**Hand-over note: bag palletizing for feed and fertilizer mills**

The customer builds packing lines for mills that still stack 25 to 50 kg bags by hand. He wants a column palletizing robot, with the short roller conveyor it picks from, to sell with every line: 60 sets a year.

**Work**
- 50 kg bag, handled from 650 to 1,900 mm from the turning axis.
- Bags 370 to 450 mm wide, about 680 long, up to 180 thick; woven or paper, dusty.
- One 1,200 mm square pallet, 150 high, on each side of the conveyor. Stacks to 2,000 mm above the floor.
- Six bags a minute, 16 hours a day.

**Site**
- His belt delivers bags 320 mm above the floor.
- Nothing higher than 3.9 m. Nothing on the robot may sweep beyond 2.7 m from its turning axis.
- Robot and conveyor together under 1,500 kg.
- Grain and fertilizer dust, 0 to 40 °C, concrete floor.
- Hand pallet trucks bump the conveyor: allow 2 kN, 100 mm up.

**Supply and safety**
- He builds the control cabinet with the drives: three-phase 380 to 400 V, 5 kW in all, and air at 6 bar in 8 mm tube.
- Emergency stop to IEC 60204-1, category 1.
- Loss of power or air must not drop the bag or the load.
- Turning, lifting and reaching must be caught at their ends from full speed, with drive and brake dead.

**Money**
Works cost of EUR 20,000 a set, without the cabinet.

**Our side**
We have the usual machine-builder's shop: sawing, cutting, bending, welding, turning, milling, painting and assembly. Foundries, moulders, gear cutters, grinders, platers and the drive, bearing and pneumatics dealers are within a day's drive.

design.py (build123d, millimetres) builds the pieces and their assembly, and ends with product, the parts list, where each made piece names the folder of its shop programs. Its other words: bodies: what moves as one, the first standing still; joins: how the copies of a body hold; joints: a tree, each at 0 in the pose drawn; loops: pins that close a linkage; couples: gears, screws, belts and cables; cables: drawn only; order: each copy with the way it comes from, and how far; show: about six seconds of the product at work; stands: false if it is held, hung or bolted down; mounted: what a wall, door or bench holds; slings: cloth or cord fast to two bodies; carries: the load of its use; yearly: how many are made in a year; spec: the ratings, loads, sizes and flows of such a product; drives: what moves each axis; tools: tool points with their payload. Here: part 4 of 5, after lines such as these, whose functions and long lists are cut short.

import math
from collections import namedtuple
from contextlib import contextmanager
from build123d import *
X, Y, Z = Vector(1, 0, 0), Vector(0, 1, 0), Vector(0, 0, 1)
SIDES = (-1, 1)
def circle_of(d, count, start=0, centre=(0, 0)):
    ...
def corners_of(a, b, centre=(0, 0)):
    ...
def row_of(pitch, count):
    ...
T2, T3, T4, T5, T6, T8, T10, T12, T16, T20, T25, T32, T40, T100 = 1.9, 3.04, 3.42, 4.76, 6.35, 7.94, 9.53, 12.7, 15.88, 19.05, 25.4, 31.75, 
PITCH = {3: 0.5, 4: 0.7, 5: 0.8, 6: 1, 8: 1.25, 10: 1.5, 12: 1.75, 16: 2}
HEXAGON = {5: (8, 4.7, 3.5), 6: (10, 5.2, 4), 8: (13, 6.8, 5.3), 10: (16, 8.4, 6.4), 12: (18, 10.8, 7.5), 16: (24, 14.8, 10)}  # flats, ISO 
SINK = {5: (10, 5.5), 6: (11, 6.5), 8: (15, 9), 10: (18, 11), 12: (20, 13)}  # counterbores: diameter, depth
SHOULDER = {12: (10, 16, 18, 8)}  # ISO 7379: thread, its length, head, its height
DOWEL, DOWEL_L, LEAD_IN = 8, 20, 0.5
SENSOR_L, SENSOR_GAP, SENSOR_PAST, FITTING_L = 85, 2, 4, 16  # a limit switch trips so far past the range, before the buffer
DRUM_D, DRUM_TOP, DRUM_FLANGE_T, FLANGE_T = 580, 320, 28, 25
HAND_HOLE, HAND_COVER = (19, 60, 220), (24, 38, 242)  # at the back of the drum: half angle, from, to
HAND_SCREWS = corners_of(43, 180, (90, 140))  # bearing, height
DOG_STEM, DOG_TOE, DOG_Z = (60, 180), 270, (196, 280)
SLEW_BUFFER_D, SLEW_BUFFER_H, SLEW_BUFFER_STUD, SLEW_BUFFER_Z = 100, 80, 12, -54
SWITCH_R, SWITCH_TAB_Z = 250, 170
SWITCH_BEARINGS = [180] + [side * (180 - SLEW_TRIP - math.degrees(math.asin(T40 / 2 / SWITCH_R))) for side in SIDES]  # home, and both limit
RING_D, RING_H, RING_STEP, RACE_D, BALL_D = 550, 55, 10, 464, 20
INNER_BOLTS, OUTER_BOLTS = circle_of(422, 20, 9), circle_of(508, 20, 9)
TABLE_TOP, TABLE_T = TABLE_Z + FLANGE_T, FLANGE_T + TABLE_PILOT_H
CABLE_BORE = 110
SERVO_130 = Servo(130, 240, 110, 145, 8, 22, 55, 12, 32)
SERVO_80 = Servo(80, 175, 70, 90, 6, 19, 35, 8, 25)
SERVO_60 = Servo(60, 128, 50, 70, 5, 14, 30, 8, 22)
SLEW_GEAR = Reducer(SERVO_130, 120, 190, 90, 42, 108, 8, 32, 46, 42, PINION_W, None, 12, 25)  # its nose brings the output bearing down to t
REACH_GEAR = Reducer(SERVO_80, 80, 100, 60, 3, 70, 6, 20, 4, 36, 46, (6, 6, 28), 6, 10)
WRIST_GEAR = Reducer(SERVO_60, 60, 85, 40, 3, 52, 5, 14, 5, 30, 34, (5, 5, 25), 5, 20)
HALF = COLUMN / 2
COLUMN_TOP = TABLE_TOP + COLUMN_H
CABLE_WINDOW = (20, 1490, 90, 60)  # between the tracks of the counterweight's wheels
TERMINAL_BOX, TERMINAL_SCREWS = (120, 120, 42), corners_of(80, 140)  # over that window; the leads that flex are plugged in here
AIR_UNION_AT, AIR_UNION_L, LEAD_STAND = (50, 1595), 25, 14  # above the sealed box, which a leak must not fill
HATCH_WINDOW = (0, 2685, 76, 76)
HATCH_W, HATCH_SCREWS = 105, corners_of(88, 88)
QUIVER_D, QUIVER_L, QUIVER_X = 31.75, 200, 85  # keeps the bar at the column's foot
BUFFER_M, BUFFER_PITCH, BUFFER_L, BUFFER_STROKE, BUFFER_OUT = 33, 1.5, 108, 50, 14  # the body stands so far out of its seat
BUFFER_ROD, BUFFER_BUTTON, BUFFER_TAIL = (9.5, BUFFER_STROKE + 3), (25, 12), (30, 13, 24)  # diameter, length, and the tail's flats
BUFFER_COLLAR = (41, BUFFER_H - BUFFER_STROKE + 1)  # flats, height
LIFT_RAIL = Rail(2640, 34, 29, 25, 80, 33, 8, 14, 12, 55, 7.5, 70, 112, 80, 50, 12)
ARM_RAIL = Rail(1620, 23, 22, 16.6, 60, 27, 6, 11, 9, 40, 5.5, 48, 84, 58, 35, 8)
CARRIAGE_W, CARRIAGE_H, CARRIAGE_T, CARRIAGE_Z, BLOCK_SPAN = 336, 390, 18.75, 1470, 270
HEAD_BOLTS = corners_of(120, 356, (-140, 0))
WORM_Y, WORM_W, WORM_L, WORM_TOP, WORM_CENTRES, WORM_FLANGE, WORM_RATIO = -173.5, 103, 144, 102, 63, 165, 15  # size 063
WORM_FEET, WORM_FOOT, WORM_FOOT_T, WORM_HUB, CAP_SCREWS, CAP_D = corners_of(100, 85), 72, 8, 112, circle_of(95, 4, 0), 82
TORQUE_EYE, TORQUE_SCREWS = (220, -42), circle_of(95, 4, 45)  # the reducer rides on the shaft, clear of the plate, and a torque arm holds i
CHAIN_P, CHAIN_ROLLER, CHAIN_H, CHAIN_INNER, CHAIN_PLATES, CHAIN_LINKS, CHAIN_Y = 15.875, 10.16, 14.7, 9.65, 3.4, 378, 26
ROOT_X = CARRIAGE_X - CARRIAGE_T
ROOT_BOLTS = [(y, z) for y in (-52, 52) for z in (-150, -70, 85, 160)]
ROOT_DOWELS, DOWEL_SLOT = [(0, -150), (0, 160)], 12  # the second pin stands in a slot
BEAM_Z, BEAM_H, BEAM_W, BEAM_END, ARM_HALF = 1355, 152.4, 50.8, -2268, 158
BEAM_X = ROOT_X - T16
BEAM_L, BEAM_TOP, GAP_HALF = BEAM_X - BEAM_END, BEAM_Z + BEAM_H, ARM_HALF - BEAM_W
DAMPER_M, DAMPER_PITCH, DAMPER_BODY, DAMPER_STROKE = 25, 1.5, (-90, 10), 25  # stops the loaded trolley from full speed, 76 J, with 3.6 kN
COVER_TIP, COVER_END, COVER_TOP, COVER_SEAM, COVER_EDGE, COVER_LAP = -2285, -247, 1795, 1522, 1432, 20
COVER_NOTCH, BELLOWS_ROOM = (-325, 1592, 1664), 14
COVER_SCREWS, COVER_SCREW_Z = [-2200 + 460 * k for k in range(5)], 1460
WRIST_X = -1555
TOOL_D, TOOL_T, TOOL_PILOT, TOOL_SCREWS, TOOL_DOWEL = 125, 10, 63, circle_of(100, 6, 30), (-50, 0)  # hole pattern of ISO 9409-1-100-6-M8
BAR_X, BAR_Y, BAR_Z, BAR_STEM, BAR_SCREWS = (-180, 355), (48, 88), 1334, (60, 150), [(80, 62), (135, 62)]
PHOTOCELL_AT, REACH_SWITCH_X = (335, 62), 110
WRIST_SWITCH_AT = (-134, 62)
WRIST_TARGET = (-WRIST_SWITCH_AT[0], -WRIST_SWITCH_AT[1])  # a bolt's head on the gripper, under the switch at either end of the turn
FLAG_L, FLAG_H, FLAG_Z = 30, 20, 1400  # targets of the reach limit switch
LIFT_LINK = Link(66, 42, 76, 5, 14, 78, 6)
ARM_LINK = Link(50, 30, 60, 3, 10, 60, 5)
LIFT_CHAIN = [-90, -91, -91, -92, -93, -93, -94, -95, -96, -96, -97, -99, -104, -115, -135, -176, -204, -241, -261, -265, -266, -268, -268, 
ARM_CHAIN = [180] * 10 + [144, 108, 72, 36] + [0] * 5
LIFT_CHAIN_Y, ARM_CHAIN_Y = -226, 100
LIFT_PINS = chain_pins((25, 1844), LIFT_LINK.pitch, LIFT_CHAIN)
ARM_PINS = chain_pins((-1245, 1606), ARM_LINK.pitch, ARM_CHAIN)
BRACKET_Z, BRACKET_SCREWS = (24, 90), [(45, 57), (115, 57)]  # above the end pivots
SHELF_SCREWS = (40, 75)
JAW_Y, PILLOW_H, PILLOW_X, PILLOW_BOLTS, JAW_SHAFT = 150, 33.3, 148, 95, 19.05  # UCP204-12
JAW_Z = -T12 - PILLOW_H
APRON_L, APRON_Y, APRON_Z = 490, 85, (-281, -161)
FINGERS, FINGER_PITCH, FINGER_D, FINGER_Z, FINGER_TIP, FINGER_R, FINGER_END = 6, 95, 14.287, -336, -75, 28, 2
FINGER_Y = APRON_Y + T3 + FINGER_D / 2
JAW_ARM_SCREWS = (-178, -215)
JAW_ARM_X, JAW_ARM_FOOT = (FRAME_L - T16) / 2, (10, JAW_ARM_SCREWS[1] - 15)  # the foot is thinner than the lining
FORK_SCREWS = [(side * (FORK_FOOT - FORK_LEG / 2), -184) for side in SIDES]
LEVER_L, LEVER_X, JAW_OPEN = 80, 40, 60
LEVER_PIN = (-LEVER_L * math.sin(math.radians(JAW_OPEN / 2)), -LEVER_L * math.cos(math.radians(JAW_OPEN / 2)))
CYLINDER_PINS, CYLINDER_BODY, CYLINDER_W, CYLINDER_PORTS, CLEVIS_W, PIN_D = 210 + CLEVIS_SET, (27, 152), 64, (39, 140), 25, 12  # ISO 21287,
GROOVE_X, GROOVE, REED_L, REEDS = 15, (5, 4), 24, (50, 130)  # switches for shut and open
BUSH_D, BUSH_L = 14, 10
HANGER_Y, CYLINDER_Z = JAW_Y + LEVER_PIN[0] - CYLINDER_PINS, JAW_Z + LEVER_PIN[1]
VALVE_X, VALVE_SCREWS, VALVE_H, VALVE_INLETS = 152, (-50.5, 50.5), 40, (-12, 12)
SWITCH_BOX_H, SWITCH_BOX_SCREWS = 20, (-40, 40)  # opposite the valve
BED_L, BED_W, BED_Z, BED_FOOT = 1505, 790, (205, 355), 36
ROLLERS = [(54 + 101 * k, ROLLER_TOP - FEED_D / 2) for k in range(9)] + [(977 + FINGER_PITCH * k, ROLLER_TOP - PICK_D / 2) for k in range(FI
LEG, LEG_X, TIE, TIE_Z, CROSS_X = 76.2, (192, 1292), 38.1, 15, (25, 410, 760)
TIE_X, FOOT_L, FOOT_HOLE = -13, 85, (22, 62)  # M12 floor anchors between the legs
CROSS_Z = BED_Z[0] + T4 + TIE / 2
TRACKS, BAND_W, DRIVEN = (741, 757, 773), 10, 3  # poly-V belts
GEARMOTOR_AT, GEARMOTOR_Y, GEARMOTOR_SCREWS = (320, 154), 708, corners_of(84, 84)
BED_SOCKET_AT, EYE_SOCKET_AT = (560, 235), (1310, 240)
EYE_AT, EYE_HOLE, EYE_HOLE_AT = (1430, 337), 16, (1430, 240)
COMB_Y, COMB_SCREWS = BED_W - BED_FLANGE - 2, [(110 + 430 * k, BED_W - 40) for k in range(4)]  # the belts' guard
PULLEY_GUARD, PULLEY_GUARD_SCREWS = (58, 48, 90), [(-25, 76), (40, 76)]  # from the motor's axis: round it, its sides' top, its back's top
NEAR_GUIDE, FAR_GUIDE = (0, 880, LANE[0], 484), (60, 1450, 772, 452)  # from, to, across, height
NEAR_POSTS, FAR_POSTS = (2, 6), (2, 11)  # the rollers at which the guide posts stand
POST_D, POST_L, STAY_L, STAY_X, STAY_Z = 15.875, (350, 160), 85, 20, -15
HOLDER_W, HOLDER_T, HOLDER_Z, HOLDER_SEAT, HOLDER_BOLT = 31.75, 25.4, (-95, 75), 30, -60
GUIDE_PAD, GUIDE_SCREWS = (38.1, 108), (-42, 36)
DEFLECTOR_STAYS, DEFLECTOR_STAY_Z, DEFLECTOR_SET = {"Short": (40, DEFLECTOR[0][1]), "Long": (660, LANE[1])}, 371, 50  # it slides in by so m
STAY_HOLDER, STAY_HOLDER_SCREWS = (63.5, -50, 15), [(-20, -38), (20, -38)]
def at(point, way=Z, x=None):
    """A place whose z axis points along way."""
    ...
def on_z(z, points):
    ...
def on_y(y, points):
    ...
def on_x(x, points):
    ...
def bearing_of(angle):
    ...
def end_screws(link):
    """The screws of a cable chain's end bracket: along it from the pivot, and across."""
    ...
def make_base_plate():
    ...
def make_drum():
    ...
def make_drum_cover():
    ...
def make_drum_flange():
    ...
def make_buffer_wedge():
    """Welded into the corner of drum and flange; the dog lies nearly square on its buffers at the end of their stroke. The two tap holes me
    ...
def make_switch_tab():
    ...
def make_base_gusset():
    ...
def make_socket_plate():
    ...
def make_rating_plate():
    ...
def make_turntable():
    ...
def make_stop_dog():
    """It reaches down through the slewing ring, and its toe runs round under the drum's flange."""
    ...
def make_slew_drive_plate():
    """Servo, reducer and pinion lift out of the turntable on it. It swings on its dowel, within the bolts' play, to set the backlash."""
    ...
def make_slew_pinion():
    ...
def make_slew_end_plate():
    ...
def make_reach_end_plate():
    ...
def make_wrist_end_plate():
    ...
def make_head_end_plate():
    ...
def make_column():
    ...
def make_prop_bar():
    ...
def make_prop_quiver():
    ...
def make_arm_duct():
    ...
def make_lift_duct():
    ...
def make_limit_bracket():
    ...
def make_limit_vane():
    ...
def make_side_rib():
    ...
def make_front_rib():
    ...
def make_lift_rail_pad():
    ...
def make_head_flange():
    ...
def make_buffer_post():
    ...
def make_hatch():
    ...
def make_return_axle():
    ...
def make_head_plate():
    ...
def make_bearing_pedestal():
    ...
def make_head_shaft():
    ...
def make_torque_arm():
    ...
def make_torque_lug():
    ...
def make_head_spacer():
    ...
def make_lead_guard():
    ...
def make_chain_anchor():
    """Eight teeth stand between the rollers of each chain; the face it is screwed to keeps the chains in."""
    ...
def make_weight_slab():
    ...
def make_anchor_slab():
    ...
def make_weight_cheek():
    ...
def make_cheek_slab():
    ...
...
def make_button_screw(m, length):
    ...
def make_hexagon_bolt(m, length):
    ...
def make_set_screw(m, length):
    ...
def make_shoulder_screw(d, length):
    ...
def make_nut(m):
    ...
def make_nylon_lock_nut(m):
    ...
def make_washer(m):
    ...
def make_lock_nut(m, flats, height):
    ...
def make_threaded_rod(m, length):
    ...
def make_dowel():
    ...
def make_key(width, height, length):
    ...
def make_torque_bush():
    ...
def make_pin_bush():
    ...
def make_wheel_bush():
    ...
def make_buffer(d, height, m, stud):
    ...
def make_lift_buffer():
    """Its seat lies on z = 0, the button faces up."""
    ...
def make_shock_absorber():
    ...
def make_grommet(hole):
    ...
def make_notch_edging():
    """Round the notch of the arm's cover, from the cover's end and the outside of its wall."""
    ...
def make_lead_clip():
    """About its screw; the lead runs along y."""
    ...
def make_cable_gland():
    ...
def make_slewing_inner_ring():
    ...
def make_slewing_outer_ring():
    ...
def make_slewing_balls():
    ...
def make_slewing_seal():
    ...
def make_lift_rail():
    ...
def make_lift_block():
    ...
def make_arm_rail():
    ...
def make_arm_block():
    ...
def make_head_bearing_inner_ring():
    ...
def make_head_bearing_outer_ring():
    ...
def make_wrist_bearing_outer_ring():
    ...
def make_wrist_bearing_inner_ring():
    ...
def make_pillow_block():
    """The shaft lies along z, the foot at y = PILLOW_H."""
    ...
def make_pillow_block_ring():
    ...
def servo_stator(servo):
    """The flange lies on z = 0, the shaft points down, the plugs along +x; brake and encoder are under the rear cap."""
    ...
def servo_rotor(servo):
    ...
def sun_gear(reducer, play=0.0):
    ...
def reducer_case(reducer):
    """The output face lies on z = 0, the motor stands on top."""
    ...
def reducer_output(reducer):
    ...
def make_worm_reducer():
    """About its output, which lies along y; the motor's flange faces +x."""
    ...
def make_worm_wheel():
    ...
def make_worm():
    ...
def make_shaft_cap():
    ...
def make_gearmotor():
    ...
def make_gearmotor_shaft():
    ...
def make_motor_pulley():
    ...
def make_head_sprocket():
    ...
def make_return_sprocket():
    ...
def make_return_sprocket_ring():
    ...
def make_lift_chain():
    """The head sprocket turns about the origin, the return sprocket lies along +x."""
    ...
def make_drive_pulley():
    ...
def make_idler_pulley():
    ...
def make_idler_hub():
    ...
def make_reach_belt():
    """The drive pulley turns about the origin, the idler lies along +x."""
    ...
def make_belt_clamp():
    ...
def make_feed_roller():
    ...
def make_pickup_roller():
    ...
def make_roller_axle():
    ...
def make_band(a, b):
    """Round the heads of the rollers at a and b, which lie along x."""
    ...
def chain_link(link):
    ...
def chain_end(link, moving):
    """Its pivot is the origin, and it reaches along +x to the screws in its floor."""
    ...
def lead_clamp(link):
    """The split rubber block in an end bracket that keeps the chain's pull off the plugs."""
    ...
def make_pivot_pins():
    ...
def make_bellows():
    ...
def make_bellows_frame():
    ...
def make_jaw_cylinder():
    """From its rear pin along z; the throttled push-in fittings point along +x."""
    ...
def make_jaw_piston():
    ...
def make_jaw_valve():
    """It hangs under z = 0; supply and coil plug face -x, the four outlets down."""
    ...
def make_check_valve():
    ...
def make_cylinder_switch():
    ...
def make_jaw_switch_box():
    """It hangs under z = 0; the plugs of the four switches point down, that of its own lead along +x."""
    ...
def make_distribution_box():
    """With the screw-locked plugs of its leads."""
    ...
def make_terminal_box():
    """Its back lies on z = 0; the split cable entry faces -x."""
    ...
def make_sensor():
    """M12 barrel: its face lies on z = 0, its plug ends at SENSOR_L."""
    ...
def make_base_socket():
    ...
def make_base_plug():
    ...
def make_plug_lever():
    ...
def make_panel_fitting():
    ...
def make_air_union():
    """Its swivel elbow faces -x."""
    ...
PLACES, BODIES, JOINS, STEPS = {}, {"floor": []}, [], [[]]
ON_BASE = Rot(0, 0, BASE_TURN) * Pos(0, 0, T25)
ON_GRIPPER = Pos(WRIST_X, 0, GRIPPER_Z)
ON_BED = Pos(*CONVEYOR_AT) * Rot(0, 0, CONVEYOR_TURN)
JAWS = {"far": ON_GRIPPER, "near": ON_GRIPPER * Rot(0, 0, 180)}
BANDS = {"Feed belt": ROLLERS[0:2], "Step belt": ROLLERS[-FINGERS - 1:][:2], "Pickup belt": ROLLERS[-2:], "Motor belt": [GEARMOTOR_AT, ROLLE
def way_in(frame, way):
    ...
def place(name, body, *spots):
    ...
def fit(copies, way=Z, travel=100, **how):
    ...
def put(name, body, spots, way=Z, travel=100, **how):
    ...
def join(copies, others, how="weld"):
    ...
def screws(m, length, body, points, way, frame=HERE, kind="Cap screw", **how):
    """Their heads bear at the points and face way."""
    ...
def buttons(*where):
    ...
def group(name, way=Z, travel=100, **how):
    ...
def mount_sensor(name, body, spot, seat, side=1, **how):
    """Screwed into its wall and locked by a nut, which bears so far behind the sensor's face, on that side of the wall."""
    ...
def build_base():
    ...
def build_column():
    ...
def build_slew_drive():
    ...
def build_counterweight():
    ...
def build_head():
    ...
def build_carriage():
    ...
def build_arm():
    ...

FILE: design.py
def build_gripper():
    with group("gripper frame", -Z):
        frame = put("Gripper frame", "gripper", ON_GRIPPER)
        hangers = join(put("Cylinder hanger", "gripper", [side * Pos(LEVER_X, HANGER_Y, CYLINDER_Z) for side in JAWS.values()], -Z), frame)
        for hanger, side in zip(hangers, JAWS.values()):
            join(put("Pin bush", "gripper", side * at((LEVER_X - BUSH_L / 2, HANGER_Y, CYLINDER_Z), X), way_in(side, X), 200), [hanger], "press")
        screws(8, 12, "gripper", on_z(0, [WRIST_TARGET]), Z, ON_GRIPPER, "Hexagon bolt")
    screws(8, 22, "gripper", on_z(-T12, TOOL_SCREWS), -Z, ON_GRIPPER)
    put("Jaw switch box", "gripper", ON_GRIPPER * Pos(-VALVE_X, 0, -T12), -Z)
    screws(5, 30, "gripper", [(-VALVE_X, y, -T12 - SWITCH_BOX_H) for y in SWITCH_BOX_SCREWS], -Z, ON_GRIPPER)
    valve = ON_GRIPPER * Pos(VALVE_X, 0, -T12)
    fit(place("Jaw valve", "gripper", valve) + place("Check valve", "gripper", valve * at((-16, VALVE_INLETS[0], -32), -X, Y)), -Z)
    screws(5, 50, "gripper", [(VALVE_X, y, -T12 - VALVE_H) for y in VALVE_SCREWS], -Z, ON_GRIPPER)
    for name, side in JAWS.items():
        body, pivot = f"{name} jaw", side * Pos(0, JAW_Y, JAW_Z)
        out = way_in(side, Y)
        with group(body, -Z, 150):
            apron = put("Jaw apron", body, pivot * Pos(0, APRON_Y, 0))
            join(put("Finger", body, [pivot * Pos(x, FINGER_Y, FINGER_Z) for x in row_of(FINGER_PITCH, FINGERS)], -Z, 150), apron)
            fork = join(put("Jaw fork", body, pivot, out), apron)
            buttons(6, 12, body, on_y(APRON_Y, FORK_SCREWS), -Y, pivot)
            shaft = join(put("Jaw shaft", body, pivot, -out), fork)
            lever = join(put("Jaw lever", body, pivot * Pos(LEVER_X, 0, 0), way_in(side, X), 200), fork + shaft)
            join(put("Pin bush", body, pivot * at((LEVER_X - BUSH_L / 2, *LEVER_PIN), X), way_in(side, X), 250), lever, "press")
            for end in SIDES:
                along = way_in(side, end * X)
                seat = pivot * at((end * PILLOW_X, 0, 0), -end * X, -end * Y)
                fit(place("Pillow block", "gripper", seat) + place("Pillow block ring", body, seat), along)
                screws(6, 6, body, [(0, -JAW_SHAFT / 2 - 6, 17.5)], -Y, seat, "Set screw")
                arm = pivot * Pos(end * JAW_ARM_X, 0, 0)
                put("Jaw arm", body, arm, along)
                buttons(6, 12, body, [(0, APRON_Y + T3, z) for z in JAW_ARM_SCREWS], Y, arm)
                screws(6, 10, body, [(0, -JAW_SHAFT / 2 - 10, 0)], -Y, arm, "Set screw")
            join(put("Jaw lining", body, pivot * Pos(0, APRON_Y, 0), -out, 200), apron, "glue")
        for end in SIDES:
            bolts = [(end * PILLOW_X, JAW_Y + y, -T12 - 14) for y in row_of(PILLOW_BOLTS, 2)]
            screws(10, 25, "gripper", bolts, -Z, side, path=[-Z * 27, way_in(side, end * X) * 200])
    for name, side in JAWS.items():
        axis = side * at((LEVER_X, HANGER_Y, CYLINDER_Z), Y, X)
        along = way_in(side, X)
        switches = place("Cylinder switch", f"{name} cylinder", *[axis * Pos(-GROOVE_X, -CYLINDER_W / 2, z) for z in REEDS])
        fit(place("Jaw cylinder", f"{name} cylinder", axis) + place("Jaw piston", f"{name} piston", axis) + switches, path=[-Z * 100, along * 400])
        for body, z in ((f"{name} cylinder", 0), (f"{name} piston", CYLINDER_PINS)):
            put(f"Shoulder screw 12x{CLEVIS_W}", body, axis * at((-CLEVIS_W / 2, 0, z), X), along, 50)
            put("Nylon lock nut M10", body, axis * at((-CLEVIS_W / 2, 0, z), -X), -along, 17)


def mount_chain_end(name, link, body, spot, sheet, clamped=True):
    clamp = place(f"{name.split()[0]} chain lead clamp", body, spot) if clamped else []
    copies = fit(place(name, body, spot) + clamp, way_in(spot, Z), 12)
    buttons(link.screw, 8 if sheet < T3 else 10, body, on_z(-link.h / 2 - sheet, end_screws(link)), -Z, spot)
    return copies


def hang_chain(name, pins, headings, y):
    spots = [Pos(x, y, z) * Rot(0, -heading, 0) for (x, z), heading in zip(pins, headings)]
    return [put(f"{name.capitalize()} chain link", f"{name} link {k}", spot, in_place="opened") for k, spot in enumerate(spots, 1)]


def build_cable_chains():
    (x0, z0), (x1, z1), y = LIFT_PINS[0], LIFT_PINS[-1], LIFT_CHAIN_Y
    put("Column chain bracket", "column", Pos(0, -HALF, z0), -Y)
    buttons(6, 10, "column", [(x, -HALF - T3, z0 + z) for x, z in BRACKET_SCREWS], -Y)
    mount_chain_end("Column chain fixed end", LIFT_LINK, "column", at((x0, y, z0), X, Z), T3, clamped=False)  # here the terminal box's entry grips the leads
    put("Carriage chain bracket", "arm", Pos(ROOT_X, -CARRIAGE_W / 2, z1), -Y)
    buttons(6, 12, "arm", [(ROOT_X + CARRIAGE_T / 2, -CARRIAGE_W / 2 - T3, z1 + z) for z in SHELF_SCREWS], -Y)
    mount_chain_end("Column chain moving end", LIFT_LINK, "arm", at((x1, y, z1), -X, Z), T3)
    links = hang_chain("column", LIFT_PINS, LIFT_CHAIN, y)
    for k, (x, z) in enumerate(LIFT_PINS, 1):
        put("Pivot pins", f"column link {k}" if k <= len(links) else "arm", Pos(x, y, z), in_place="opened")
    mount_chain_end("Arm chain moving end", ARM_LINK, "trolley", at((ARM_PINS[-1][0], ARM_CHAIN_Y, ARM_PINS[-1][1]), Z, X), T5)
    hang_chain("arm", ARM_PINS, ARM_CHAIN, ARM_CHAIN_Y)


def build_cover():
    tip = Pos(COVER_TIP, 0, COVER_TOP)
    hood = put("Cover hood", "arm", tip)
    skirts = join(put("Cover skirt", "arm", [Pos(COVER_TIP, side * (ARM_HALF + T2 / 2), COVER_EDGE) for side in SIDES], -Z), hood)  # spot welded
    join(put("Cover nose", "arm", tip, -X, 250), hood + skirts)
    join(put("Notch edging", "arm", Pos(COVER_END, -ARM_HALF - 2 * T2, COVER_NOTCH[1]), -Y), hood, "glue")


def build_guide(name, span, posts, side):
    """Holders on the side plate, posts, cross clamps and the stays that carry a guide."""
    wall, out = (0, BED_W)[side > 0], way_in(ON_BED, side * Y)
    stay_z = span[3] + STAY_Z
    for k in posts:
        x, z = ROLLERS[k]
        frame = ON_BED * Pos(x, wall, 0) * Rot(0, 0, 90 + 90 * side)
        holder, seat = frame * Pos(0, 0, z), SINK[8][1] - HOLDER_T
        put("Post holder", "floor", holder, out)
        screws(8, 30, "floor", [(0, seat, 0), (0, seat, HOLDER_BOLT)], -Y, holder)
        put("Nut M8", "floor", holder * at((0, T4, HOLDER_BOLT), Y), path=[-out * 45, -Z * 300])
        put(f"{name} post", "floor", holder * Pos(0, -HOLDER_T / 2, HOLDER_SEAT))
        screws(6, 8, "floor", [(POST_D / 2 + 8, -HOLDER_T / 2, HOLDER_Z[1] - 15)], X, holder, "Set screw")
        clamp = frame * Pos(0, -HOLDER_T / 2, stay_z)
        put("Cross clamp", "floor", clamp, Z, 250)
        back = abs(span[2] - wall) - T2
        with group(f"{name.lower()} stay {k}", -out, 120):
            pad = put("Guide pad", "floor", frame * Pos(STAY_X, back, span[3]))
            join(put("Guide stay", "floor", frame * at((STAY_X, back - T12, stay_z), -Y), out), pad)
        screws(6, 8, "floor", [(-POST_D / 2 - 8, 0, 0)], -X, clamp, "Set screw")
        screws(6, 8, "floor", [(STAY_X + POST_D / 2 + 8, 0, 0)], X, clamp, "Set screw")
    back = ON_BED * Pos(0, *span[2:])
    put(f"{name} guide", "floor", back, -out)
    buttons(6, 12, "floor", [(ROLLERS[k][0] - side * STAY_X, 0, z) for k in posts for z in GUIDE_SCREWS], -side * Y, back)


def build_deflector():
    out = way_in(ON_BED, Y)
    holders = [ON_BED * Pos(x, BED_W, DEFLECTOR_STAY_Z) for x, _ in DEFLECTOR_STAYS.values()]
    for holder in holders:
        put("Stay holder", "floor", holder, out)
        screws(6, 30, "floor", on_y(HOLDER_T, STAY_HOLDER_SCREWS), Y, holder)
    with group("deflector", path=[-out * 120, Z * 400]):
        bar = put("Deflector", "floor", ON_BED)
        for name, (x, y) in DEFLECTOR_STAYS.items():
            join(put(f"{name} stay", "floor", ON_BED * at((x, y + T8, DEFLECTOR_STAY_Z), Y), out), bar)
    for holder in holders:
        screws(6, 8, "floor", [(0, HOLDER_T / 2, POST_D / 2 + 8)], Z, holder, "Set screw")


def build_conveyor():
    body, along, across = "floor", way_in(ON_BED, X), way_in(ON_BED, Y)
    sides = put("Near side", body, ON_BED)
    tubes = join(put("Cross tube", body, [ON_BED * at((x, 8, CROSS_Z), Y, -X) for x in CROSS_X], across), sides)
    sides = sides + join(put("Far side", body, ON_BED * Pos(0, BED_W, 0), across), tubes)
    join(put("End stop", body, ON_BED * Pos(BED_L, 0, 0), along), sides)
    for x in LEG_X:
        legs = [join(put("Leg", body, ON_BED * Pos(x, y, T6) * Rot(0, 0, turn), -Z), [side])[0] for side, y, turn in zip(sides, (LEG / 2, BED_W - LEG / 2), (180, 0))]
        join(put("Leg tie", body, ON_BED * at((x + TIE_X, LEG, TIE_Z + TIE / 2), Y, -X), along), legs)
        for leg, y, turn in zip(legs, (LEG / 2, BED_W - LEG / 2), (0, 180)):
            join(put("Foot plate", body, ON_BED * Pos(x, y, T6 / 2) * Rot(turn, 0, 0), -Z), [leg])
    motor = ON_BED * at((GEARMOTOR_AT[0], GEARMOTOR_Y, GEARMOTOR_AT[1]), -Y, X)
    join(put("Motor plate", body, ON_BED * Pos(GEARMOTOR_AT[0], GEARMOTOR_Y, GEARMOTOR_AT[1])), tubes[1:2])
    fit(place("Gearmotor", body, motor) + place("Gearmotor shaft", "conveyor motor", motor), -across, 60)
    screws(8, 20, body, on_z(-T6, GEARMOTOR_SCREWS), -Z, motor)
    pulley = motor * Pos(0, 0, GEARMOTOR_Y - TRACKS[0])
    put("Motor pulley", "conveyor motor", pulley, path=[across * 30, -Z * 60])
    screws(6, 10, "conveyor motor", [(16.5, 0, 15)], X, pulley, "Set screw")
    put("Conveyor socket", body, ON_BED * at((BED_SOCKET_AT[0], BED_W, BED_SOCKET_AT[1]), Y), across)
    put("Photocell socket", body, ON_BED * at((EYE_SOCKET_AT[0], BED_W, EYE_SOCKET_AT[1]), Y), across)
    join(put(f"Grommet {EYE_HOLE}", body, ON_BED * at((EYE_HOLE_AT[0], BED_W, EYE_HOLE_AT[1]), Y), across), sides[1:], "press")
    mount_sensor("Photocell", body, ON_BED * at((EYE_AT[0], COMB_Y, EYE_AT[1]), Y, X), BED_W - COMB_Y)
    rollers = []
    for k, (x, z) in enumerate(ROLLERS):
        kind, spot = "Feed" if k < len(ROLLERS) - FINGERS else "Pickup", ON_BED * at((x, 0, z), Y)
        rollers.append(place(f"{kind} roller", f"roller {k + 1}", spot) + place(f"{kind} roller axle", body, spot))
    for k, (x, z) in reversed(list(enumerate(ROLLERS))):
        fit(rollers[k], -along, x + 60)
        for posts, y, way in ((NEAR_POSTS, 0, -Y), (FAR_POSTS, BED_W, Y)):
            if k not in posts:
                buttons(8, 16, body, [(x, y, z)], way, ON_BED)
    wheels = [(f"roller {k + 1}", tube, ROLLERS[k]) for k, (tube, _) in enumerate(rollers)]
    for k in sorted(range(len(ROLLERS)), key=lambda k: abs(k - DRIVEN)):  # each roller is turned by its neighbour toward the motor
        source = k + 1 if k < DRIVEN else k - 1
        (drive, driver, a), track = (("conveyor", "Motor pulley-1", GEARMOTOR_AT), 0) if k == DRIVEN else (wheels[source], 1 + min(k, source) % 2)
        follows, follower, b = wheels[k]
        kind = min(BANDS, key=lambda name: abs(math.dist(*BANDS[name]) - math.dist(a, b)))
        start, end = (Vector(x, TRACKS[track], z) for x, z in (a, b))
        band = put(kind, body, ON_BED * at((start + end) / 2, Y, end - start), in_place="threaded")
        BAND_DRIVES.append({"follows": follows, "drive": drive, "between": [follower, driver], "belt": band[0]})
    put("Belt guard", body, ON_BED, Z, 150)
    buttons(5, 8, body, on_z(BED_Z[1] + T2, COMB_SCREWS), Z, ON_BED)
    build_guide("Near", NEAR_GUIDE, NEAR_POSTS, -1)
    build_guide("Far", FAR_GUIDE, FAR_POSTS, 1)
    build_deflector()
    hood = ON_BED * Pos(GEARMOTOR_AT[0], BED_W, GEARMOTOR_AT[1])
    put("Pulley guard", body, hood, path=[-Z * 10, across * 120])
    buttons(5, 8, body, on_y(T2, PULLEY_GUARD_SCREWS), Y, hood)


PHOTOCELL = Pos(WRIST_X + PHOTOCELL_AT[0], PHOTOCELL_AT[1], BAR_Z - 43)
REACH_SWITCH = at((WRIST_X + REACH_SWITCH_X, GAP_HALF - T10 - SENSOR_GAP, FLAG_Z), -Y)
WRIST_SWITCH = ON_GRIPPER * Pos(*WRIST_SWITCH_AT, HEXAGON[8][2] + SENSOR_GAP)
SLEW_SWITCHES = [at(bearing_of(angle) * SWITCH_R + Z * (DOG_Z[0] - SENSOR_GAP), -Z) for angle in SWITCH_BEARINGS]
BAND_DRIVES = []

build_base()
with group("column", path=[Z * 9, X * 100, Z * 300]):  # the dog's toe is hooked in under the drum's flange
    build_column()
for outward in SIDES:
    screws(12, 35, "column", [(x, y, TABLE_TOP - SINK[12][1]) for x, y in OUTER_BOLTS if y * outward > 0], Z, path=[Z * 60, Y * outward * 500])
build_slew_drive()
with group("counterweight", Z, 1500):
    build_counterweight()
with group("head"):
    build_head()
screws(10, 25, "column", on_z(COLUMN_TOP - T12, HEAD_BOLTS), -Z)
build_carriage()
join(put("Dowel", "arm", [at((ROOT_X - DOWEL_L / 2, y, CARRIAGE_Z + z), X) for y, z in ROOT_DOWELS], -X), ["Carriage-1"], "press")
with group("arm", -X):
    build_arm()
for outward in SIDES:
    screws(12, 30, "arm", [(BEAM_X, y, CARRIAGE_Z + z) for y, z in ROOT_BOLTS if z * outward > 0], -X, path=[-X * 45, outward * Z * 400])
build_gripper()
build_cable_chains()
ON_TERMINALS = at((HALF, CABLE_WINDOW[0], TABLE_TOP + CABLE_WINDOW[1]), X, Y)
put("Terminal box", "column", ON_TERMINALS, X)
buttons(5, 10, "column", on_z(3, TERMINAL_SCREWS), Z, ON_TERMINALS)
ON_AIR_UNION = at((HALF, AIR_UNION_AT[0], TABLE_TOP + AIR_UNION_AT[1]), X, Y)
put("Air union", "column", ON_AIR_UNION, X)
join(put("Prop bar", "column", Pos(QUIVER_X, HALF + QUIVER_D / 2, TABLE_TOP), path=[Z * 310, Y * 300]), ["Turntable-1"], "rests")
with group("cover", path=[-X * 100, Z * 400]):
    build_cover()
for outward in SIDES:
    buttons(5, 10, "arm", [(x, outward * (ARM_HALF + T2), COVER_SCREW_Z) for x in COVER_SCREWS], outward * Y)
ON_HATCH = Pos(0, -HALF, TABLE_TOP + HATCH_WINDOW[1])
put("Hatch", "column", ON_HATCH, -Y)
buttons(5, 8, "column", on_y(-T2, HATCH_SCREWS), -Y, ON_HATCH)
put("Drum cover", "floor", ON_BASE * Pos(0, 0, HAND_COVER[1]), way_in(ON_BASE, Y), 200)

for angle, height in HAND_SCREWS:
    buttons(6, 10, "floor", [bearing_of(angle) * (DRUM_D / 2 + T2) + Z * height], bearing_of(angle), ON_BASE)
with group("conveyor", Y, 500):
    build_conveyor()


def copies(name, piece):
    return [spot * piece for spot in PLACES[name]]


if __name__ == "__main__":
    assembly = Compound(children=[
        *copies("Base plate", make_base_plate()),  # Base plate
        *copies("Drum", make_drum()),  # Drum
        *copies("Socket plate", make_socket_plate()),  # Socket plate
        *copies("Base gusset", make_base_gusset()),  # Base gusset
        *copies("Switch tab", make_switch_tab()),  # Switch tab
        *copies("Buffer wedge", make_buffer_wedge()),  # Buffer wedge
        *copies("Drum flange", make_drum_flange()),  # Drum flange
        *copies("Rating plate", make_rating_plate()),  # Rating plate
        *copies("Air inlet", make_panel_fitting()),  # Air inlet
        *copies("Power socket", make_base_socket()),  # Power socket
        *copies("Cap screw M4x12", make_cap_screw(4, 12)),  # Cap screw M4x12
        *copies("Signal socket", make_base_socket()),  # Signal socket
        *copies("Power plug", make_base_plug()),  # Power plug
        *copies("Signal plug", make_base_plug()),  # Signal plug
        *copies("Power plug lever", make_plug_lever()),  # Power plug lever
        *copies("Signal plug lever", make_plug_lever()),  # Signal plug lever
        *copies("Slew buffer", make_buffer(SLEW_BUFFER_D, SLEW_BUFFER_H, 12, SLEW_BUFFER_STUD)),  # Slew buffer
        *copies("Hexagon bolt M12x20", make_hexagon_bolt(12, 20)),  # Hexagon bolt M12x20
        *copies("Proximity switch", make_sensor()),  # Proximity switch
        *copies("Lock nut", make_lock_nut(12, 17, 4)),  # Lock nut
        *copies("Slewing outer ring", make_slewing_outer_ring()),  # Slewing outer ring
        *copies("Slewing balls", make_slewing_balls()),  # Slewing balls
        *copies("Slewing seal", make_slewing_seal()),  # Slewing seal
        *copies("Slewing inner ring", make_slewing_inner_ring()),  # Slewing inner ring
        *copies("Cap screw M12x60", make_cap_screw(12, 60)),  # Cap screw M12x60
        *copies("Turntable", make_turntable()),  # Turntable
        *copies("Buffer post", make_buffer_post()),  # Buffer post
        *copies("Stop dog", make_stop_dog()),  # Stop dog
        *copies("Column", make_column()),  # Column
        *copies("Arm duct", make_arm_duct()),  # Arm duct
        *copies("Lift duct", make_lift_duct()),  # Lift duct
        *copies("Front rib", make_front_rib()),  # Front rib
        *copies("Side rib", make_side_rib()),  # Side rib
        *copies("Lift rail pad", make_lift_rail_pad()),  # Lift rail pad
        *copies("Head flange", make_head_flange()),  # Head flange
        *copies("Lift rail", make_lift_rail()),  # Lift rail
        *copies("Cap screw M8x25", make_cap_screw(8, 25)),  # Cap screw M8x25
        *copies("Lift block", make_lift_block()),  # Lift block
        *copies("Prop quiver", make_prop_quiver()),  # Prop quiver
        *copies("Prop bar", make_prop_bar()),  # Prop bar
        *copies("Dowel", make_dowel()),  # Dowel
        *copies("Cap screw M8x20", make_cap_screw(8, 20)),  # Cap screw M8x20
        *copies("Threaded rod M8x140", make_threaded_rod(8, 140)),  # Threaded rod M8x140
        *copies("Nut M8", make_nut(8)),  # Nut M8
        *copies("Washer M8", make_washer(8)),  # Washer M8
        *copies("Return axle", make_return_axle()),  # Return axle
        *copies("Return sprocket ring", make_return_sprocket_ring()),  # Return sprocket ring
        *copies("Return sprocket", make_return_sprocket()),  # Return sprocket
        *copies("Limit bracket", make_limit_bracket()),  # Limit bracket
        *copies("Button screw M6x10", make_button_screw(6, 10)),  # Button screw M6x10
        *copies("Lead clip", make_lead_clip()),  # Lead clip
        *copies("Button screw M5x8", make_button_screw(5, 8)),  # Button screw M5x8
        *copies("Grommet 20", make_grommet(20)),  # Grommet 20
        *copies("Cable gland", make_cable_gland()),  # Cable gland
        *copies("Buffer", make_lift_buffer()),  # Buffer
        *copies("Buffer collar", make_lock_nut(BUFFER_M, *BUFFER_COLLAR)),  # Buffer collar
        *copies("Cap screw M12x35", make_cap_screw(12, 35)),  # Cap screw M12x35
        *copies("Slew reducer output", reducer_output(SLEW_GEAR)),  # Slew reducer output
        *copies("Slew reducer", reducer_case(SLEW_GEAR)),  # Slew reducer
        *copies("Slew reducer input", sun_gear(SLEW_GEAR)),  # Slew reducer input
        *copies("Slew servo stator", servo_stator(SERVO_130)),  # Slew servo stator
        *copies("Slew servo rotor", servo_rotor(SERVO_130)),  # Slew servo rotor
        *copies("Slew drive plate", make_slew_drive_plate()),  # Slew drive plate
        *copies("Cap screw M8x22", make_cap_screw(8, 22)),  # Cap screw M8x22
        *copies("Slew pinion", make_slew_pinion()),  # Slew pinion
        *copies("Slew end plate", make_slew_end_plate()),  # Slew end plate
        *copies("Hexagon bolt M12x30", make_hexagon_bolt(12, 30)),  # Hexagon bolt M12x30
        *copies("Cap screw M10x30", make_cap_screw(10, 30)),  # Cap screw M10x30
        *copies("Anchor slab", make_anchor_slab()),  # Anchor slab
        *copies("Weight slab", make_weight_slab()),  # Weight slab
        *copies("Weight cheek", make_weight_cheek()),  # Weight cheek
        *copies("Cheek slab", make_cheek_slab()),  # Cheek slab
        *copies("Threaded rod M16x260", make_threaded_rod(16, 260)),  # Threaded rod M16x260
        *copies("Nut M16", make_nut(16)),  # Nut M16
        *copies("Guide wheel", make_guide_wheel()),  # Guide wheel
        *copies("Wheel bush", make_wheel_bush()),  # Wheel bush
        *copies("Shoulder screw 12x16", make_shoulder_screw(12, 16)),  # Shoulder screw 12x16
        *copies("Head plate", make_head_plate()),  # Head plate
        *copies("Lead guard", make_lead_guard()),  # Lead guard
        *copies("Button screw M5x10", make_button_screw(5, 10)),  # Button screw M5x10
        *copies("Grommet 40", make_grommet(40)),  # Grommet 40
        *copies("Head shaft", make_head_shaft()),  # Head shaft
        *copies("Key 8x7x50", make_key(8, 7, 50)),  # Key 8x7x50
        *copies("Head sprocket", make_head_sprocket()),  # Head sprocket
        *copies("Set screw M8x12", make_set_screw(8, 12)),  # Set screw M8x12
        *copies("Head bearing inner ring", make_head_bearing_inner_ring()),  # Head bearing inner ring
        *copies("Head bearing outer ring", make_head_bearing_outer_ring()),  # Head bearing outer ring
        *copies("Bearing pedestal", make_bearing_pedestal()),  # Bearing pedestal
        *copies("Head spacer", make_head_spacer()),  # Head spacer
        *copies("Worm reducer", make_worm_reducer()),  # Worm reducer
        *copies("Worm wheel", make_worm_wheel()),  # Worm wheel
        *copies("Worm", make_worm()),  # Worm
        *copies("Lift servo stator", servo_stator(SERVO_130)),  # Lift servo stator
        *copies("Lift servo rotor", servo_rotor(SERVO_130)),  # Lift servo rotor
        *copies("Torque arm", make_torque_arm()),  # Torque arm
        *copies("Head end plate", make_head_end_plate()),  # Head end plate
        *copies("Torque lug", make_torque_lug()),  # Torque lug
        *copies("Torque bush", make_torque_bush()),  # Torque bush
        *copies("Shaft cap", make_shaft_cap()),  # Shaft cap
        *copies("Button screw M6x12", make_button_screw(6, 12)),  # Button screw M6x12
        *copies("Hexagon bolt M8x20", make_hexagon_bolt(8, 20)),  # Hexagon bolt M8x20
        *copies("Cap screw M10x25", make_cap_screw(10, 25)),  # Cap screw M10x25
        *copies("Lift chain", make_lift_chain()),  # Lift chain
        *copies("Chain anchor", make_chain_anchor()),  # Chain anchor
        *copies("Carriage", make_carriage()),  # Carriage
        *copies("Limit vane", make_limit_vane()),  # Limit vane
        *copies("Bellows frame", make_bellows_frame()),  # Bellows frame
        *copies("Bellows", make_bellows()),  # Bellows
        *copies("Root plate", make_root_plate()),  # Root plate
        *copies("Near beam", make_near_beam()),  # Near beam
        *copies("Arm rib", make_arm_rib()),  # Arm rib
        *copies("Arm rail pad", make_arm_rail_pad()),  # Arm rail pad
        *copies("Far beam", make_far_beam()),  # Far beam
        *copies("Reach target", make_reach_target()),  # Reach target
        *copies("Drive bridge", make_drive_bridge()),  # Drive bridge
        *copies("Idler bridge", make_idler_bridge()),  # Idler bridge
        *copies("Tip plate", make_tip_plate()),  # Tip plate
        *copies("Stop lug", make_stop_lug()),  # Stop lug
        *copies("Arm rail", make_arm_rail()),  # Arm rail
        *copies("Cap screw M6x20", make_cap_screw(6, 20)),  # Cap screw M6x20
        *copies("Arm block", make_arm_block()),  # Arm block
        *copies("Shock absorber", make_shock_absorber()),  # Shock absorber
        *copies("Absorber nut", make_lock_nut(DAMPER_M, 32, 8)),  # Absorber nut
        *copies("Reach reducer output", reducer_output(REACH_GEAR)),  # Reach reducer output
        *copies("Reach reducer", reducer_case(REACH_GEAR)),  # Reach reducer
        *copies("Reach reducer input", sun_gear(REACH_GEAR)),  # Reach reducer input
        *copies("Reach servo stator", servo_stator(SERVO_80)),  # Reach servo stator
        *copies("Reach servo rotor", servo_rotor(SERVO_80)),  # Reach servo rotor
        *copies("Key 6x6x28", make_key(6, 6, 28)),  # Key 6x6x28
        *copies("Cap screw M6x16", make_cap_screw(6, 16)),  # Cap screw M6x16
        *copies("Drive pulley", make_drive_pulley()),  # Drive pulley
        *copies("Reach end plate", make_reach_end_plate()),  # Reach end plate
        *copies("Hexagon bolt M6x25", make_hexagon_bolt(6, 25)),  # Hexagon bolt M6x25
        *copies("Tension block", make_tension_block()),  # Tension block
        *copies("Idler hub", make_idler_hub()),  # Idler hub
        *copies("Idler pulley", make_idler_pulley()),  # Idler pulley
        *copies("Cap screw M12x70", make_cap_screw(12, 70)),  # Cap screw M12x70
        *copies("Cap screw M8x65", make_cap_screw(8, 65)),  # Cap screw M8x65
        *copies("Trolley plate", make_trolley_plate()),  # Trolley plate
        *copies("Wrist reducer output", reducer_output(WRIST_GEAR)),  # Wrist reducer output
        *copies("Wrist reducer", reducer_case(WRIST_GEAR)),  # Wrist reducer
        *copies("Wrist reducer input", sun_gear(WRIST_GEAR)),  # Wrist reducer input
        *copies("Wrist servo stator", servo_stator(SERVO_60)),  # Wrist servo stator
        *copies("Wrist servo rotor", servo_rotor(SERVO_60)),  # Wrist servo rotor
        *copies("Cap screw M5x16", make_cap_screw(5, 16)),  # Cap screw M5x16
        *copies("Key 5x5x25", make_key(5, 5, 25)),  # Key 5x5x25
        *copies("Wrist pinion", make_wrist_pinion()),  # Wrist pinion
        *copies("Wrist end plate", make_wrist_end_plate()),  # Wrist end plate
        *copies("Hexagon bolt M5x16", make_hexagon_bolt(5, 16)),  # Hexagon bolt M5x16
        *copies("Wrist bearing outer ring", make_wrist_bearing_outer_ring()),  # Wrist bearing outer ring
        *copies("Wrist bearing inner ring", make_wrist_bearing_inner_ring()),  # Wrist bearing inner ring
        *copies("Cap screw M5x25", make_cap_screw(5, 25)),  # Cap screw M5x25
        *copies("Wrist neck", make_wrist_neck()),  # Wrist neck
        *copies("Wrist wheel", make_wrist_wheel()),  # Wrist wheel
        *copies("Cap screw M6x50", make_cap_screw(6, 50)),  # Cap screw M6x50
        *copies("Belt hanger", make_belt_hanger()),  # Belt hanger
        *copies("Sensor bar", make_sensor_bar()),  # Sensor bar
        *copies("Photocell", make_sensor()),  # Photocell
        *copies("Chain mast", make_chain_mast()),  # Chain mast
        *copies("Button screw M6x16", make_button_screw(6, 16)),  # Button screw M6x16
        *copies("Grommet 24", make_grommet(24)),  # Grommet 24
        *copies("Distribution box", make_distribution_box()),  # Distribution box
        *copies("Cap screw M4x30", make_cap_screw(4, 30)),  # Cap screw M4x30
        *copies("Reach belt", make_reach_belt()),  # Reach belt
        *copies("Belt clamp", make_belt_clamp()),  # Belt clamp
        *copies("Cap screw M6x30", make_cap_screw(6, 30)),  # Cap screw M6x30
        *copies("Tray post", make_tray_post()),  # Tray post
        *copies("Chain tray", make_chain_tray()),  # Chain tray
        *copies("Arm chain fixed end", chain_end(ARM_LINK, False)),  # Arm chain fixed end
        *copies("Cap screw M12x30", make_cap_screw(12, 30)),  # Cap screw M12x30
        *copies("Gripper frame", make_gripper_frame()),  # Gripper frame
        *copies("Cylinder hanger", make_cylinder_hanger()),  # Cylinder hanger
        *copies("Pin bush", make_pin_bush()),  # Pin bush
        *copies("Hexagon bolt M8x12", make_hexagon_bolt(8, 12)),  # Hexagon bolt M8x12
        *copies("Jaw switch box", make_jaw_switch_box()),  # Jaw switch box
        *copies("Cap screw M5x30", make_cap_screw(5, 30)),  # Cap screw M5x30
        *copies("Jaw valve", make_jaw_valve()),  # Jaw valve
        *copies("Check valve", make_check_valve()),  # Check valve
        *copies("Cap screw M5x50", make_cap_screw(5, 50)),  # Cap screw M5x50
        *copies("Jaw apron", make_jaw_apron()),  # Jaw apron
        *copies("Finger", make_finger()),  # Finger
        *copies("Jaw fork", make_jaw_fork()),  # Jaw fork
        *copies("Jaw shaft", make_jaw_shaft()),  # Jaw shaft
        *copies("Jaw lever", make_jaw_lever()),  # Jaw lever
        *copies("Pillow block", make_pillow_block()),  # Pillow block
        *copies("Pillow block ring", make_pillow_block_ring()),  # Pillow block ring
        *copies("Set screw M6x6", make_set_screw(6, 6)),  # Set screw M6x6
        *copies("Jaw arm", make_jaw_arm()),  # Jaw arm
        *copies("Jaw lining", make_jaw_lining()),  # Jaw lining
        *copies("Set screw M6x10", make_set_screw(6, 10)),  # Set screw M6x10
        *copies("Jaw cylinder", make_jaw_cylinder()),  # Jaw cylinder
        *copies("Jaw piston", make_jaw_piston()),  # Jaw piston
        *copies("Cylinder switch", make_cylinder_switch()),  # Cylinder switch
        *copies("Shoulder screw 12x25", make_shoulder_screw(12, 25)),  # Shoulder screw 12x25
        *copies("Nylon lock nut M10", make_nylon_lock_nut(10)),  # Nylon lock nut M10
        *copies("Column chain bracket", make_column_chain_bracket()),  # Column chain bracket
        *copies("Column chain fixed end", chain_end(LIFT_LINK, False)),  # Column chain fixed end
        *copies("Carriage chain bracket", make_carriage_chain_bracket()),  # Carriage chain bracket
        *copies("Column chain moving end", chain_end(LIFT_LINK, True)),  # Column chain moving end
        *copies("Column chain link", chain_link(LIFT_LINK)),  # Column chain link
        *copies("Column chain lead clamp", lead_clamp(LIFT_LINK)),  # Column chain lead clamp
        *copies("Pivot pins", make_pivot_pins()),  # Pivot pins
        *copies("Arm chain moving end", chain_end(ARM_LINK, True)),  # Arm chain moving end
        *copies("Arm chain link", chain_link(ARM_LINK)),  # Arm chain link
        *copies("Arm chain lead clamp", lead_clamp(ARM_LINK)),  # Arm chain lead clamp
        *copies("Terminal box", make_terminal_box()),  # Terminal box
        *copies("Air union", make_air_union()),  # Air union
        *copies("Cover hood", make_cover_hood()),  # Cover hood
        *copies("Cover skirt", make_cover_skirt()),  # Cover skirt
        *copies("Cover nose", make_cover_nose()),  # Cover nose
        *copies("Notch edging", make_notch_edging()),  # Notch edging
        *copies("Hatch", make_hatch()),  # Hatch
        *copies("Drum cover", make_drum_cover()),  # Drum cover
        *copies("Near side", make_near_side()),  # Near side
        *copies("Cross tube", make_cross_tube()),  # Cross tube
        *copies("Far side", make_far_side()),  # Far side
        *copies("End stop", make_end_stop()),  # End stop
        *copies("Leg", make_leg()),  # Leg
        *copies("Leg tie", make_leg_tie()),  # Leg tie
        *copies("Foot plate", make_foot_plate()),  # Foot plate
        *copies("Motor plate", make_motor_plate()),  # Motor plate
        *copies("Gearmotor", make_gearmotor()),  # Gearmotor
        *copies("Gearmotor shaft", make_gearmotor_shaft()),  # Gearmotor shaft
        *copies("Motor pulley", make_motor_pulley()),  # Motor pulley
        *copies("Conveyor socket", make_panel_fitting()),  # Conveyor socket
        *copies("Photocell socket", make_panel_fitting()),  # Photocell socket
        *copies("Grommet 16", make_grommet(16)),  # Grommet 16
        *copies("Feed roller", make_feed_roller()),  # Feed roller
        *copies("Feed roller axle", make_roller_axle()),  # Feed roller axle
        *copies("Pickup roller", make_pickup_roller()),  # Pickup roller
        *copies("Pickup roller axle", make_roller_axle()),  # Pickup roller axle
        *copies("Button screw M8x16", make_button_screw(8, 16)),  # Button screw M8x16
        *copies("Motor belt", make_band(*BANDS["Motor belt"])),  # Motor belt
        *copies("Feed belt", make_band(*BANDS["Feed belt"])),  # Feed belt
        *copies("Step belt", make_band(*BANDS["Step belt"])),  # Step belt
        *copies("Pickup belt", make_band(*BANDS["Pickup belt"])),  # Pickup belt
        *copies("Belt guard", make_belt_guard()),  # Belt guard
        *copies("Pulley guard", make_pulley_guard()),  # Pulley guard
        *copies("Stay holder", make_stay_holder()),  # Stay holder
        *copies("Deflector", make_deflector()),  # Deflector
        *copies("Short stay", make_short_stay()),  # Short stay
        *copies("Long stay", make_long_stay()),  # Long stay
        *copies("Post holder", make_post_holder()),  # Post holder
        *copies("Cap screw M8x30", make_cap_screw(8, 30)),  # Cap screw M8x30
        *copies("Near post", make_near_post()),  # Near post
        *copies("Set screw M6x8", make_set_screw(6, 8)),  # Set screw M6x8
        *copies("Cross clamp", make_cross_clamp()),  # Cross clamp
        *copies("Guide pad", make_guide_pad()),  # Guide pad
        *copies("Guide stay", make_guide_stay()),  # Guide stay
        *copies("Near guide", make_near_guide()),  # Near guide
        *copies("Far post", make_far_post()),  # Far post
        *copies("Far guide", make_far_guide()),  # Far guide
    ])


# ---------------------------------------------------------------- the pieces
WHITE, BLACK, GREY, TURQUOISE, TEAL = "#ece9e6 paint", "#16181c paint", "#c6c8cc paint", "#52d4de paint", "#1fb1c9 paint"
S235, DC01, ALUMINIUM = "mild steel S235", "steel DC01", "aluminium 6061-T6"
MADE = [
    (S235, BLACK, "Base plate, Drum, Drum cover, Drum flange, Base gusset, Socket plate, Column chain bracket, Buffer wedge, Switch tab, Deflector, Short stay, Long stay"),
    (S235, WHITE, "Turntable, Column, Side rib, Front rib, Lift rail pad, Head flange, Buffer post, Head plate, Carriage, Carriage chain bracket"),
    (S235, WHITE, "Arm duct, Lift duct, Limit bracket, Limit vane, Reach target, Prop quiver"),
    ("structural steel S355", WHITE, "Stop dog"),
    (S235, WHITE, "Root plate, Near beam, Far beam, Arm rib, Drive bridge, Idler bridge, Tip plate, Stop lug, Arm rail pad, Sensor bar"),
    (S235, WHITE, "Gripper frame, Cylinder hanger, Jaw fork, Jaw lever, Jaw apron"),
    (S235, GREY, "Near side, Far side, End stop, Leg, Foot plate, Leg tie, Cross tube, Motor plate"),
    (S235, "dark grey paint", "Weight slab, Anchor slab, Weight cheek, Cheek slab"),
    (S235, "zinc steel", "Bearing pedestal, Slew drive plate, Tension block, Chain mast, Guide pad, Guide stay, Slew end plate, Reach end plate, Wrist end plate"),
    (S235, "zinc steel", "Torque arm, Torque lug, Head spacer, Head end plate, Stay holder"),
    ("structural steel S355", "dark grey paint", "Jaw shaft"),
    (DC01, TURQUOISE, "Cover hood, Cover skirt, Cover nose"),
    (DC01, TEAL, "Near guide, Far guide"),
    (DC01, BLACK, "Hatch, Lead guard"),
    (DC01, "dark grey paint", "Belt guard, Pulley guard"),
    ("galvanised steel DX51D", "zinc steel", "Chain tray"),
    ("steel C45", "blackened steel", "Head shaft, Return axle"),
    ("steel C45", "zinc steel", "Wrist neck, Prop bar"),
    ("alloy steel 42CrMo4", "blackened steel", "Wrist wheel, Chain anchor"),
    ("case-hardening steel 16MnCr5", "blackened steel", "Slew pinion, Wrist pinion"),
    ("stainless steel 304", "stainless steel", "Finger, Near post, Far post"),
    (ALUMINIUM, "aluminium", "Trolley plate, Belt hanger, Tray post, Jaw arm, Post holder, Cross clamp"),
    ("aluminium 5052-H32", "aluminium", "Rating plate"),
    ("acetal (POM)", "white plastic", "Guide wheel"),
    ("rubber NR", "black rubber", "Jaw lining"),
]


def thread(m, points, way, depth, male=False, pitch=None):
    return [{"male": male, "d": m, "pitch": pitch or PITCH[m], "from": p, "to": Vector(p) + way * depth} for p in points]


def unit(bought, *parts):
    """The pieces of one bought unit: name, material, finish, grams, and its threads if it has any."""
    return {name: {"bought": bought, "material": material, "finish": finish, "grams": grams, **({"threads": sum(threads, [])} if threads else {})} for name, material, finish, grams, *threads in parts}


def servo_unit(axis, rating, grams):
    return unit(f"AC servo motor {rating}, 24 V brake, 17-bit multi-turn absolute encoder", (f"{axis} servo stator", "aluminium", "#1b1b1c paint", 0.72 * grams), (f"{axis} servo rotor", "steel", "steel", 0.28 * grams))


def reducer_unit(axis, reducer, grams, more=""):
    servo, end = reducer.servo, -reducer.neck - reducer.seat
    faces = thread(reducer.screw, on_z(0, circle_of(reducer.circle, 4, 45)), Z, 1.7 * reducer.screw), thread(servo.screw, on_z(reducer.height, circle_of(servo.circle, 4, 45)), -Z, 2.5 * servo.screw)
    return unit(f"planetary reducer, size {reducer.d}, {reducer.ratio} to 1{more}",
                (f"{axis} reducer", "steel", "blackened steel", 0.67 * grams, *faces),
                (f"{axis} reducer output", "steel", "steel", 0.28 * grams, thread(reducer.end, [(0, 0, end)], Z, 2.5 * reducer.end)),
                (f"{axis} reducer input", "steel", "steel", 0.05 * grams))


def rail_unit(name, size, rail, rail_grams, block_grams):
    holes = thread(rail.screw, on_z(rail.top, corners_of(rail.holes, rail.holes)), -Z, rail.deep)
    return {**unit(f"profile rail {size}, {rail.length} long", (f"{name} rail", "bearing steel", "ground steel", rail_grams)),
            **unit(f"ball carriage for profile rail {size}", (f"{name} block", "bearing steel", "ground steel", block_grams, holes))}


def standard_part(name):
    kind, _, size = name.rpartition(" ")
    if kind == "Shoulder screw":
        m, length = SHOULDER[int(size[:2])][:2]
        return {"bought": f"shoulder screw {size}, M{m}, ISO 7379", "material": "alloy steel 12.9", "finish": "blackened steel", "threads": thread(m, [(0, 0, 0)], -Z, length, True)}
    if kind == "Key":
        return {"bought": f"parallel key DIN6885 A {size}", "material": "steel", "finish": "steel"}
    if kind == "Grommet":
        return {"bought": f"open grommet {size}", "material": "rubber", "finish": "black rubber"}
    standard = {"Cap screw": "ISO4762", "Button screw": "ISO7380", "Set screw": "ISO4026", "Hexagon bolt": "ISO4017", "Nut": "ISO4032",
                "Nylon lock nut": "ISO7040", "Washer": "ISO7089", "Threaded rod": "ROD"}.get(kind)
    return standard and {"bought": f"{standard} {size}"}


def chain_unit(name, link, grams, *more):
    inserts = thread(link.screw, on_z(-link.h / 2, end_screws(link)), Z, 7)
    ends = [(f"{name} chain {end} end", "PA6-GF30", "black plastic", grams, inserts) for end in ("fixed", "moving")]
    clamp = (f"{name} chain lead clamp", "rubber", "black rubber", 0.35 * grams)
    return unit(f"cable chain {link.h} x {link.w}, pitch {link.pitch}", (f"{name} chain link", "PA6-GF30", "black plastic", grams), *ends, clamp, *more)


BARREL = thread(12, [(0, 0, 0)], Z, SENSOR_L - 15, True, 1)
AXLE_ENDS = thread(8, [(0, 0, T4)], Z, 16) + thread(8, [(0, 0, BED_W - T4)], -Z, 16)
PIECES = {
    **{name: {"folder": name.lower().replace(" ", "_"), "material": material, "finish": finish} for material, finish, names in MADE for name in names.split(", ")},
    **{name: standard_part(name) for name in PLACES if standard_part(name)},
    "Dowel": {"bought": f"ISO2338 {DOWEL}x{DOWEL_L}"},
    "Head bearing inner ring": {"bought": "BEARING 6205"},
    "Head bearing outer ring": {"bought": "BEARING 6205"},
    **servo_unit("Slew", "130, 1.5 kW, 400 V, 7.2 N m, 2000 rpm", 10500),
    **servo_unit("Lift", "130, 2 kW, 400 V, 9.5 N m, 2000 rpm", 12500),
    **servo_unit("Reach", "80, 750 W, 400 V, 2.4 N m, 3000 rpm", 3800),
    **servo_unit("Wrist", "60, 400 W, 400 V, 1.27 N m, 3000 rpm", 1800),
    **reducer_unit("Slew", SLEW_GEAR, 12500, ", long nose with taper roller bearings for 12 kN radial, splined shaft"),
    **reducer_unit("Reach", REACH_GEAR, 2600),
    **reducer_unit("Wrist", WRIST_GEAR, 1300),
    **unit("worm gearbox reducer, size 063, 15 to 1, hollow shaft 25, servo flange 130",
           ("Worm reducer", "aluminium", "#b9b9bc paint", 4000, thread(6, on_y(-WORM_W / 2, CAP_SCREWS), Y, 12), thread(8, on_y(WORM_W / 2, TORQUE_SCREWS), -Y, 16),
            thread(8, on_x(WORM_FLANGE, circle_of(SERVO_130.circle, 4, 45, (0, WORM_CENTRES))), -X, 20)),
           ("Worm wheel", "bronze", "bronze", 1900), ("Worm", "steel", "steel", 1100)),
    **unit("shaft end cap, size 063", ("Shaft cap", "PP", "#ee2a35 plastic", 45)),
    **unit("four-point ball slewing bearing 550 x 65, internal gear module 4, 96 teeth",
           ("Slewing inner ring", "alloy steel 42CrMo4", "steel", 19500), ("Slewing balls", "bearing steel", "chrome", 1600), ("Slewing seal", "rubber NBR", "black rubber", 60),
           ("Slewing outer ring", "alloy steel 42CrMo4", "bright steel", 26500, thread(12, on_z(RING_STEP + RING_H, OUTER_BOLTS), -Z, 28))),
    **unit("bolted crossed roller bearing 55 x 120 x 15, sealed", ("Wrist bearing outer ring", "bearing steel", "ground steel", 600), ("Wrist bearing inner ring", "bearing steel", "ground steel", 400)),
    **unit("pillow block UCP204-12, shaft 19.05", ("Pillow block", "cast iron", "#26282a paint", 590), ("Pillow block ring", "bearing steel", "bright steel", 75, thread(6, [(0, -14.5, 17.5)], Y, 5))),
    **rail_unit("Lift", 35, LIFT_RAIL, 16600, 1450),
    **rail_unit("Arm", 25, ARM_RAIL, 5200, 510),
    **unit(f"roller chain 10B-1, {CHAIN_LINKS} pitches", ("Lift chain", "steel", "grey steel", 5700)),
    **unit("sprocket 10B-1, 19 teeth, bore 30, keyway 8", ("Head sprocket", "steel C45", "steel", 780, thread(8, [(30, 0, 16)], -X, 11.7))),
    **unit("idler sprocket 10B-1, 19 teeth, with ball bearing, bore 20", ("Return sprocket", "steel C45", "steel", 460), ("Return sprocket ring", "bearing steel", "bright steel", 70)),
    **unit("timing belt HTD 8M, 25 wide, 3840 long, steel cords", ("Reach belt", "rubber", "black rubber", 620)),
    **unit("timing pulley HTD 8M, 30 teeth, bore 20, keyway", ("Drive pulley", "aluminium", "aluminium", 370)),
    **unit("idler pulley HTD 8M, 30 teeth, with two ball bearings", ("Idler pulley", "aluminium", "aluminium", 330), ("Idler hub", "bearing steel", "bright steel", 160)),
    **unit("belt clamp plate HTD 8M, 25 wide", ("Belt clamp", "aluminium", "aluminium", 125)),
    **chain_unit("Column", LIFT_LINK, 85, ("Pivot pins", "acetal", "#f5a83a plastic", 5)),
    **chain_unit("Arm", ARM_LINK, 30),
    **unit("pleated way cover bellows with stiffeners and end frames", ("Bellows", "fabric", "#1c1c1c plastic", 900), ("Bellows frame", "steel", BLACK, 220)),
    **unit("compact air cylinder ISO 21287, 50 x 80, air-cushioned at both ends for 2.8 J, with clevises and two reed switches, 1178 N at 6 bar",
           ("Jaw cylinder", "aluminium", "#77787a paint", 850), ("Jaw piston", "steel", "chrome", 420), ("Cylinder switch", "PA66", "black plastic", 2)),
    **unit("pneumatic solenoid valve 5/3, closed centre, G1/4, two coils 24 V DC 3 W, on a twin-outlet manifold with a check valve in its inlet",
           ("Jaw valve", "aluminium", "#2a2a2c paint", 560), ("Check valve", "brass", "nickel-plated", 35)),
    **unit("sensor junction box IP67, 4 x M8, 24 V, inputs in series by pairs", ("Jaw switch box", "PBT", "black plastic", 110)),
    **unit("sensor and actuator junction box IP67, M12 ports, 24 V 4 A", ("Distribution box", "PBT", "black plastic", 260)),
    **unit("terminal box IP65, 120 x 120 x 42, plug-in terminals 500 V 16 A, split cable entry", ("Terminal box", "aluminium", BLACK, 650)),
    **unit("inductive proximity switch M12, 24 V DC, PNP, 4 mm", ("Proximity switch", "brass", "nickel-plated", 40, BARREL)),
    **unit("photoelectric sensor M12, 24 V DC, PNP, range adjustable to 600 mm", ("Photocell", "brass", "nickel-plated", 40, BARREL)),
    **unit("heavy-duty connector 10B, 18 pins and earth, 500 V 16 A",
           ("Power socket", "aluminium", "#3a3c3e paint", 190), ("Power plug", "aluminium", "#2a2c2e paint", 260), ("Power plug lever", "steel", "zinc steel", 45)),
    **unit("heavy-duty connector 10B, 42 pins and earth, 250 V 10 A",
           ("Signal socket", "aluminium", "#3a3c3e paint", 190), ("Signal plug", "aluminium", "#2a2c2e paint", 260), ("Signal plug lever", "steel", "zinc steel", 45)),
    **unit("bulkhead push-in fitting M16 x 1.5, 8 mm tube", ("Air inlet", "brass", "nickel-plated", 45, thread(16, [(0, 0, 0)], -Z, 12, True, 1.5))),
    **unit("bulkhead push-in swivel elbow M16 x 1.5, 8 mm tube", ("Air union", "brass", "nickel-plated", 55, thread(16, [(0, 0, 0)], -Z, 12, True, 1.5))),
    **unit("circular connector M16, 4 pins, panel socket, 400 V 5 A", ("Conveyor socket", "brass", "nickel-plated", 30, thread(16, [(0, 0, 0)], -Z, 12, True, 1))),
    **unit("circular connector M16, 3 pins, panel socket, 60 V 3 A", ("Photocell socket", "brass", "nickel-plated", 30, thread(16, [(0, 0, 0)], -Z, 12, True, 1))),
    **unit("industrial shock absorber M33 x 1.5, stroke 50, 310 J",
           ("Buffer", "steel", "blackened steel", 600, thread(BUFFER_M, [(0, 0, BUFFER_OUT)], -Z, BUFFER_L - BUFFER_TAIL[1], True, BUFFER_PITCH))),
    **unit("stop collar M33 x 1.5, 30 long", ("Buffer collar", "steel", "blackened steel", 140, thread(BUFFER_M, [(0, 0, 0)], Z, BUFFER_COLLAR[1], pitch=BUFFER_PITCH))),
    **unit("cellular polyurethane crane buffer 100 x 80, 800 J, 50 kN, stud M12", ("Slew buffer", "polyurethane", "#c8962a plastic", 600, thread(12, [(0, 0, 0)], -Z, SLEW_BUFFER_STUD, True))),
    **unit("industrial shock absorber M25 x 1.5, stroke 25, 130 J",
           ("Shock absorber", "steel", "blackened steel", 310, thread(DAMPER_M, [(0, 0, DAMPER_BODY[0])], Z, DAMPER_BODY[1] - DAMPER_BODY[0], True, DAMPER_PITCH))),
    **unit("thin lock nut M25 x 1.5", ("Absorber nut", "steel", "blackened steel", 25, thread(DAMPER_M, [(0, 0, 0)], Z, 8, pitch=DAMPER_PITCH))),
    **unit("rubber-metal bush 12 x 25 x 25", ("Torque bush", "rubber", "black rubber", 35)),
    **unit("wrapped plain bush 12 x 14 x 10, steel lined with PTFE", ("Pin bush", "steel", "zinc steel", 3)),
    **unit("wrapped plain bush 12 x 14 x 15, steel lined with PTFE", ("Wheel bush", "steel", "zinc steel", 4.5)),
    **unit("thin lock nut M12 x 1", ("Lock nut", "brass", "nickel-plated", 4.5, thread(12, [(0, 0, 0)], Z, 4, pitch=1))),
    **unit(f"split multi-hole cable gland grommet {CABLE_BORE} with strain relief, 12 leads", ("Cable gland", "rubber", "black rubber", 300)),
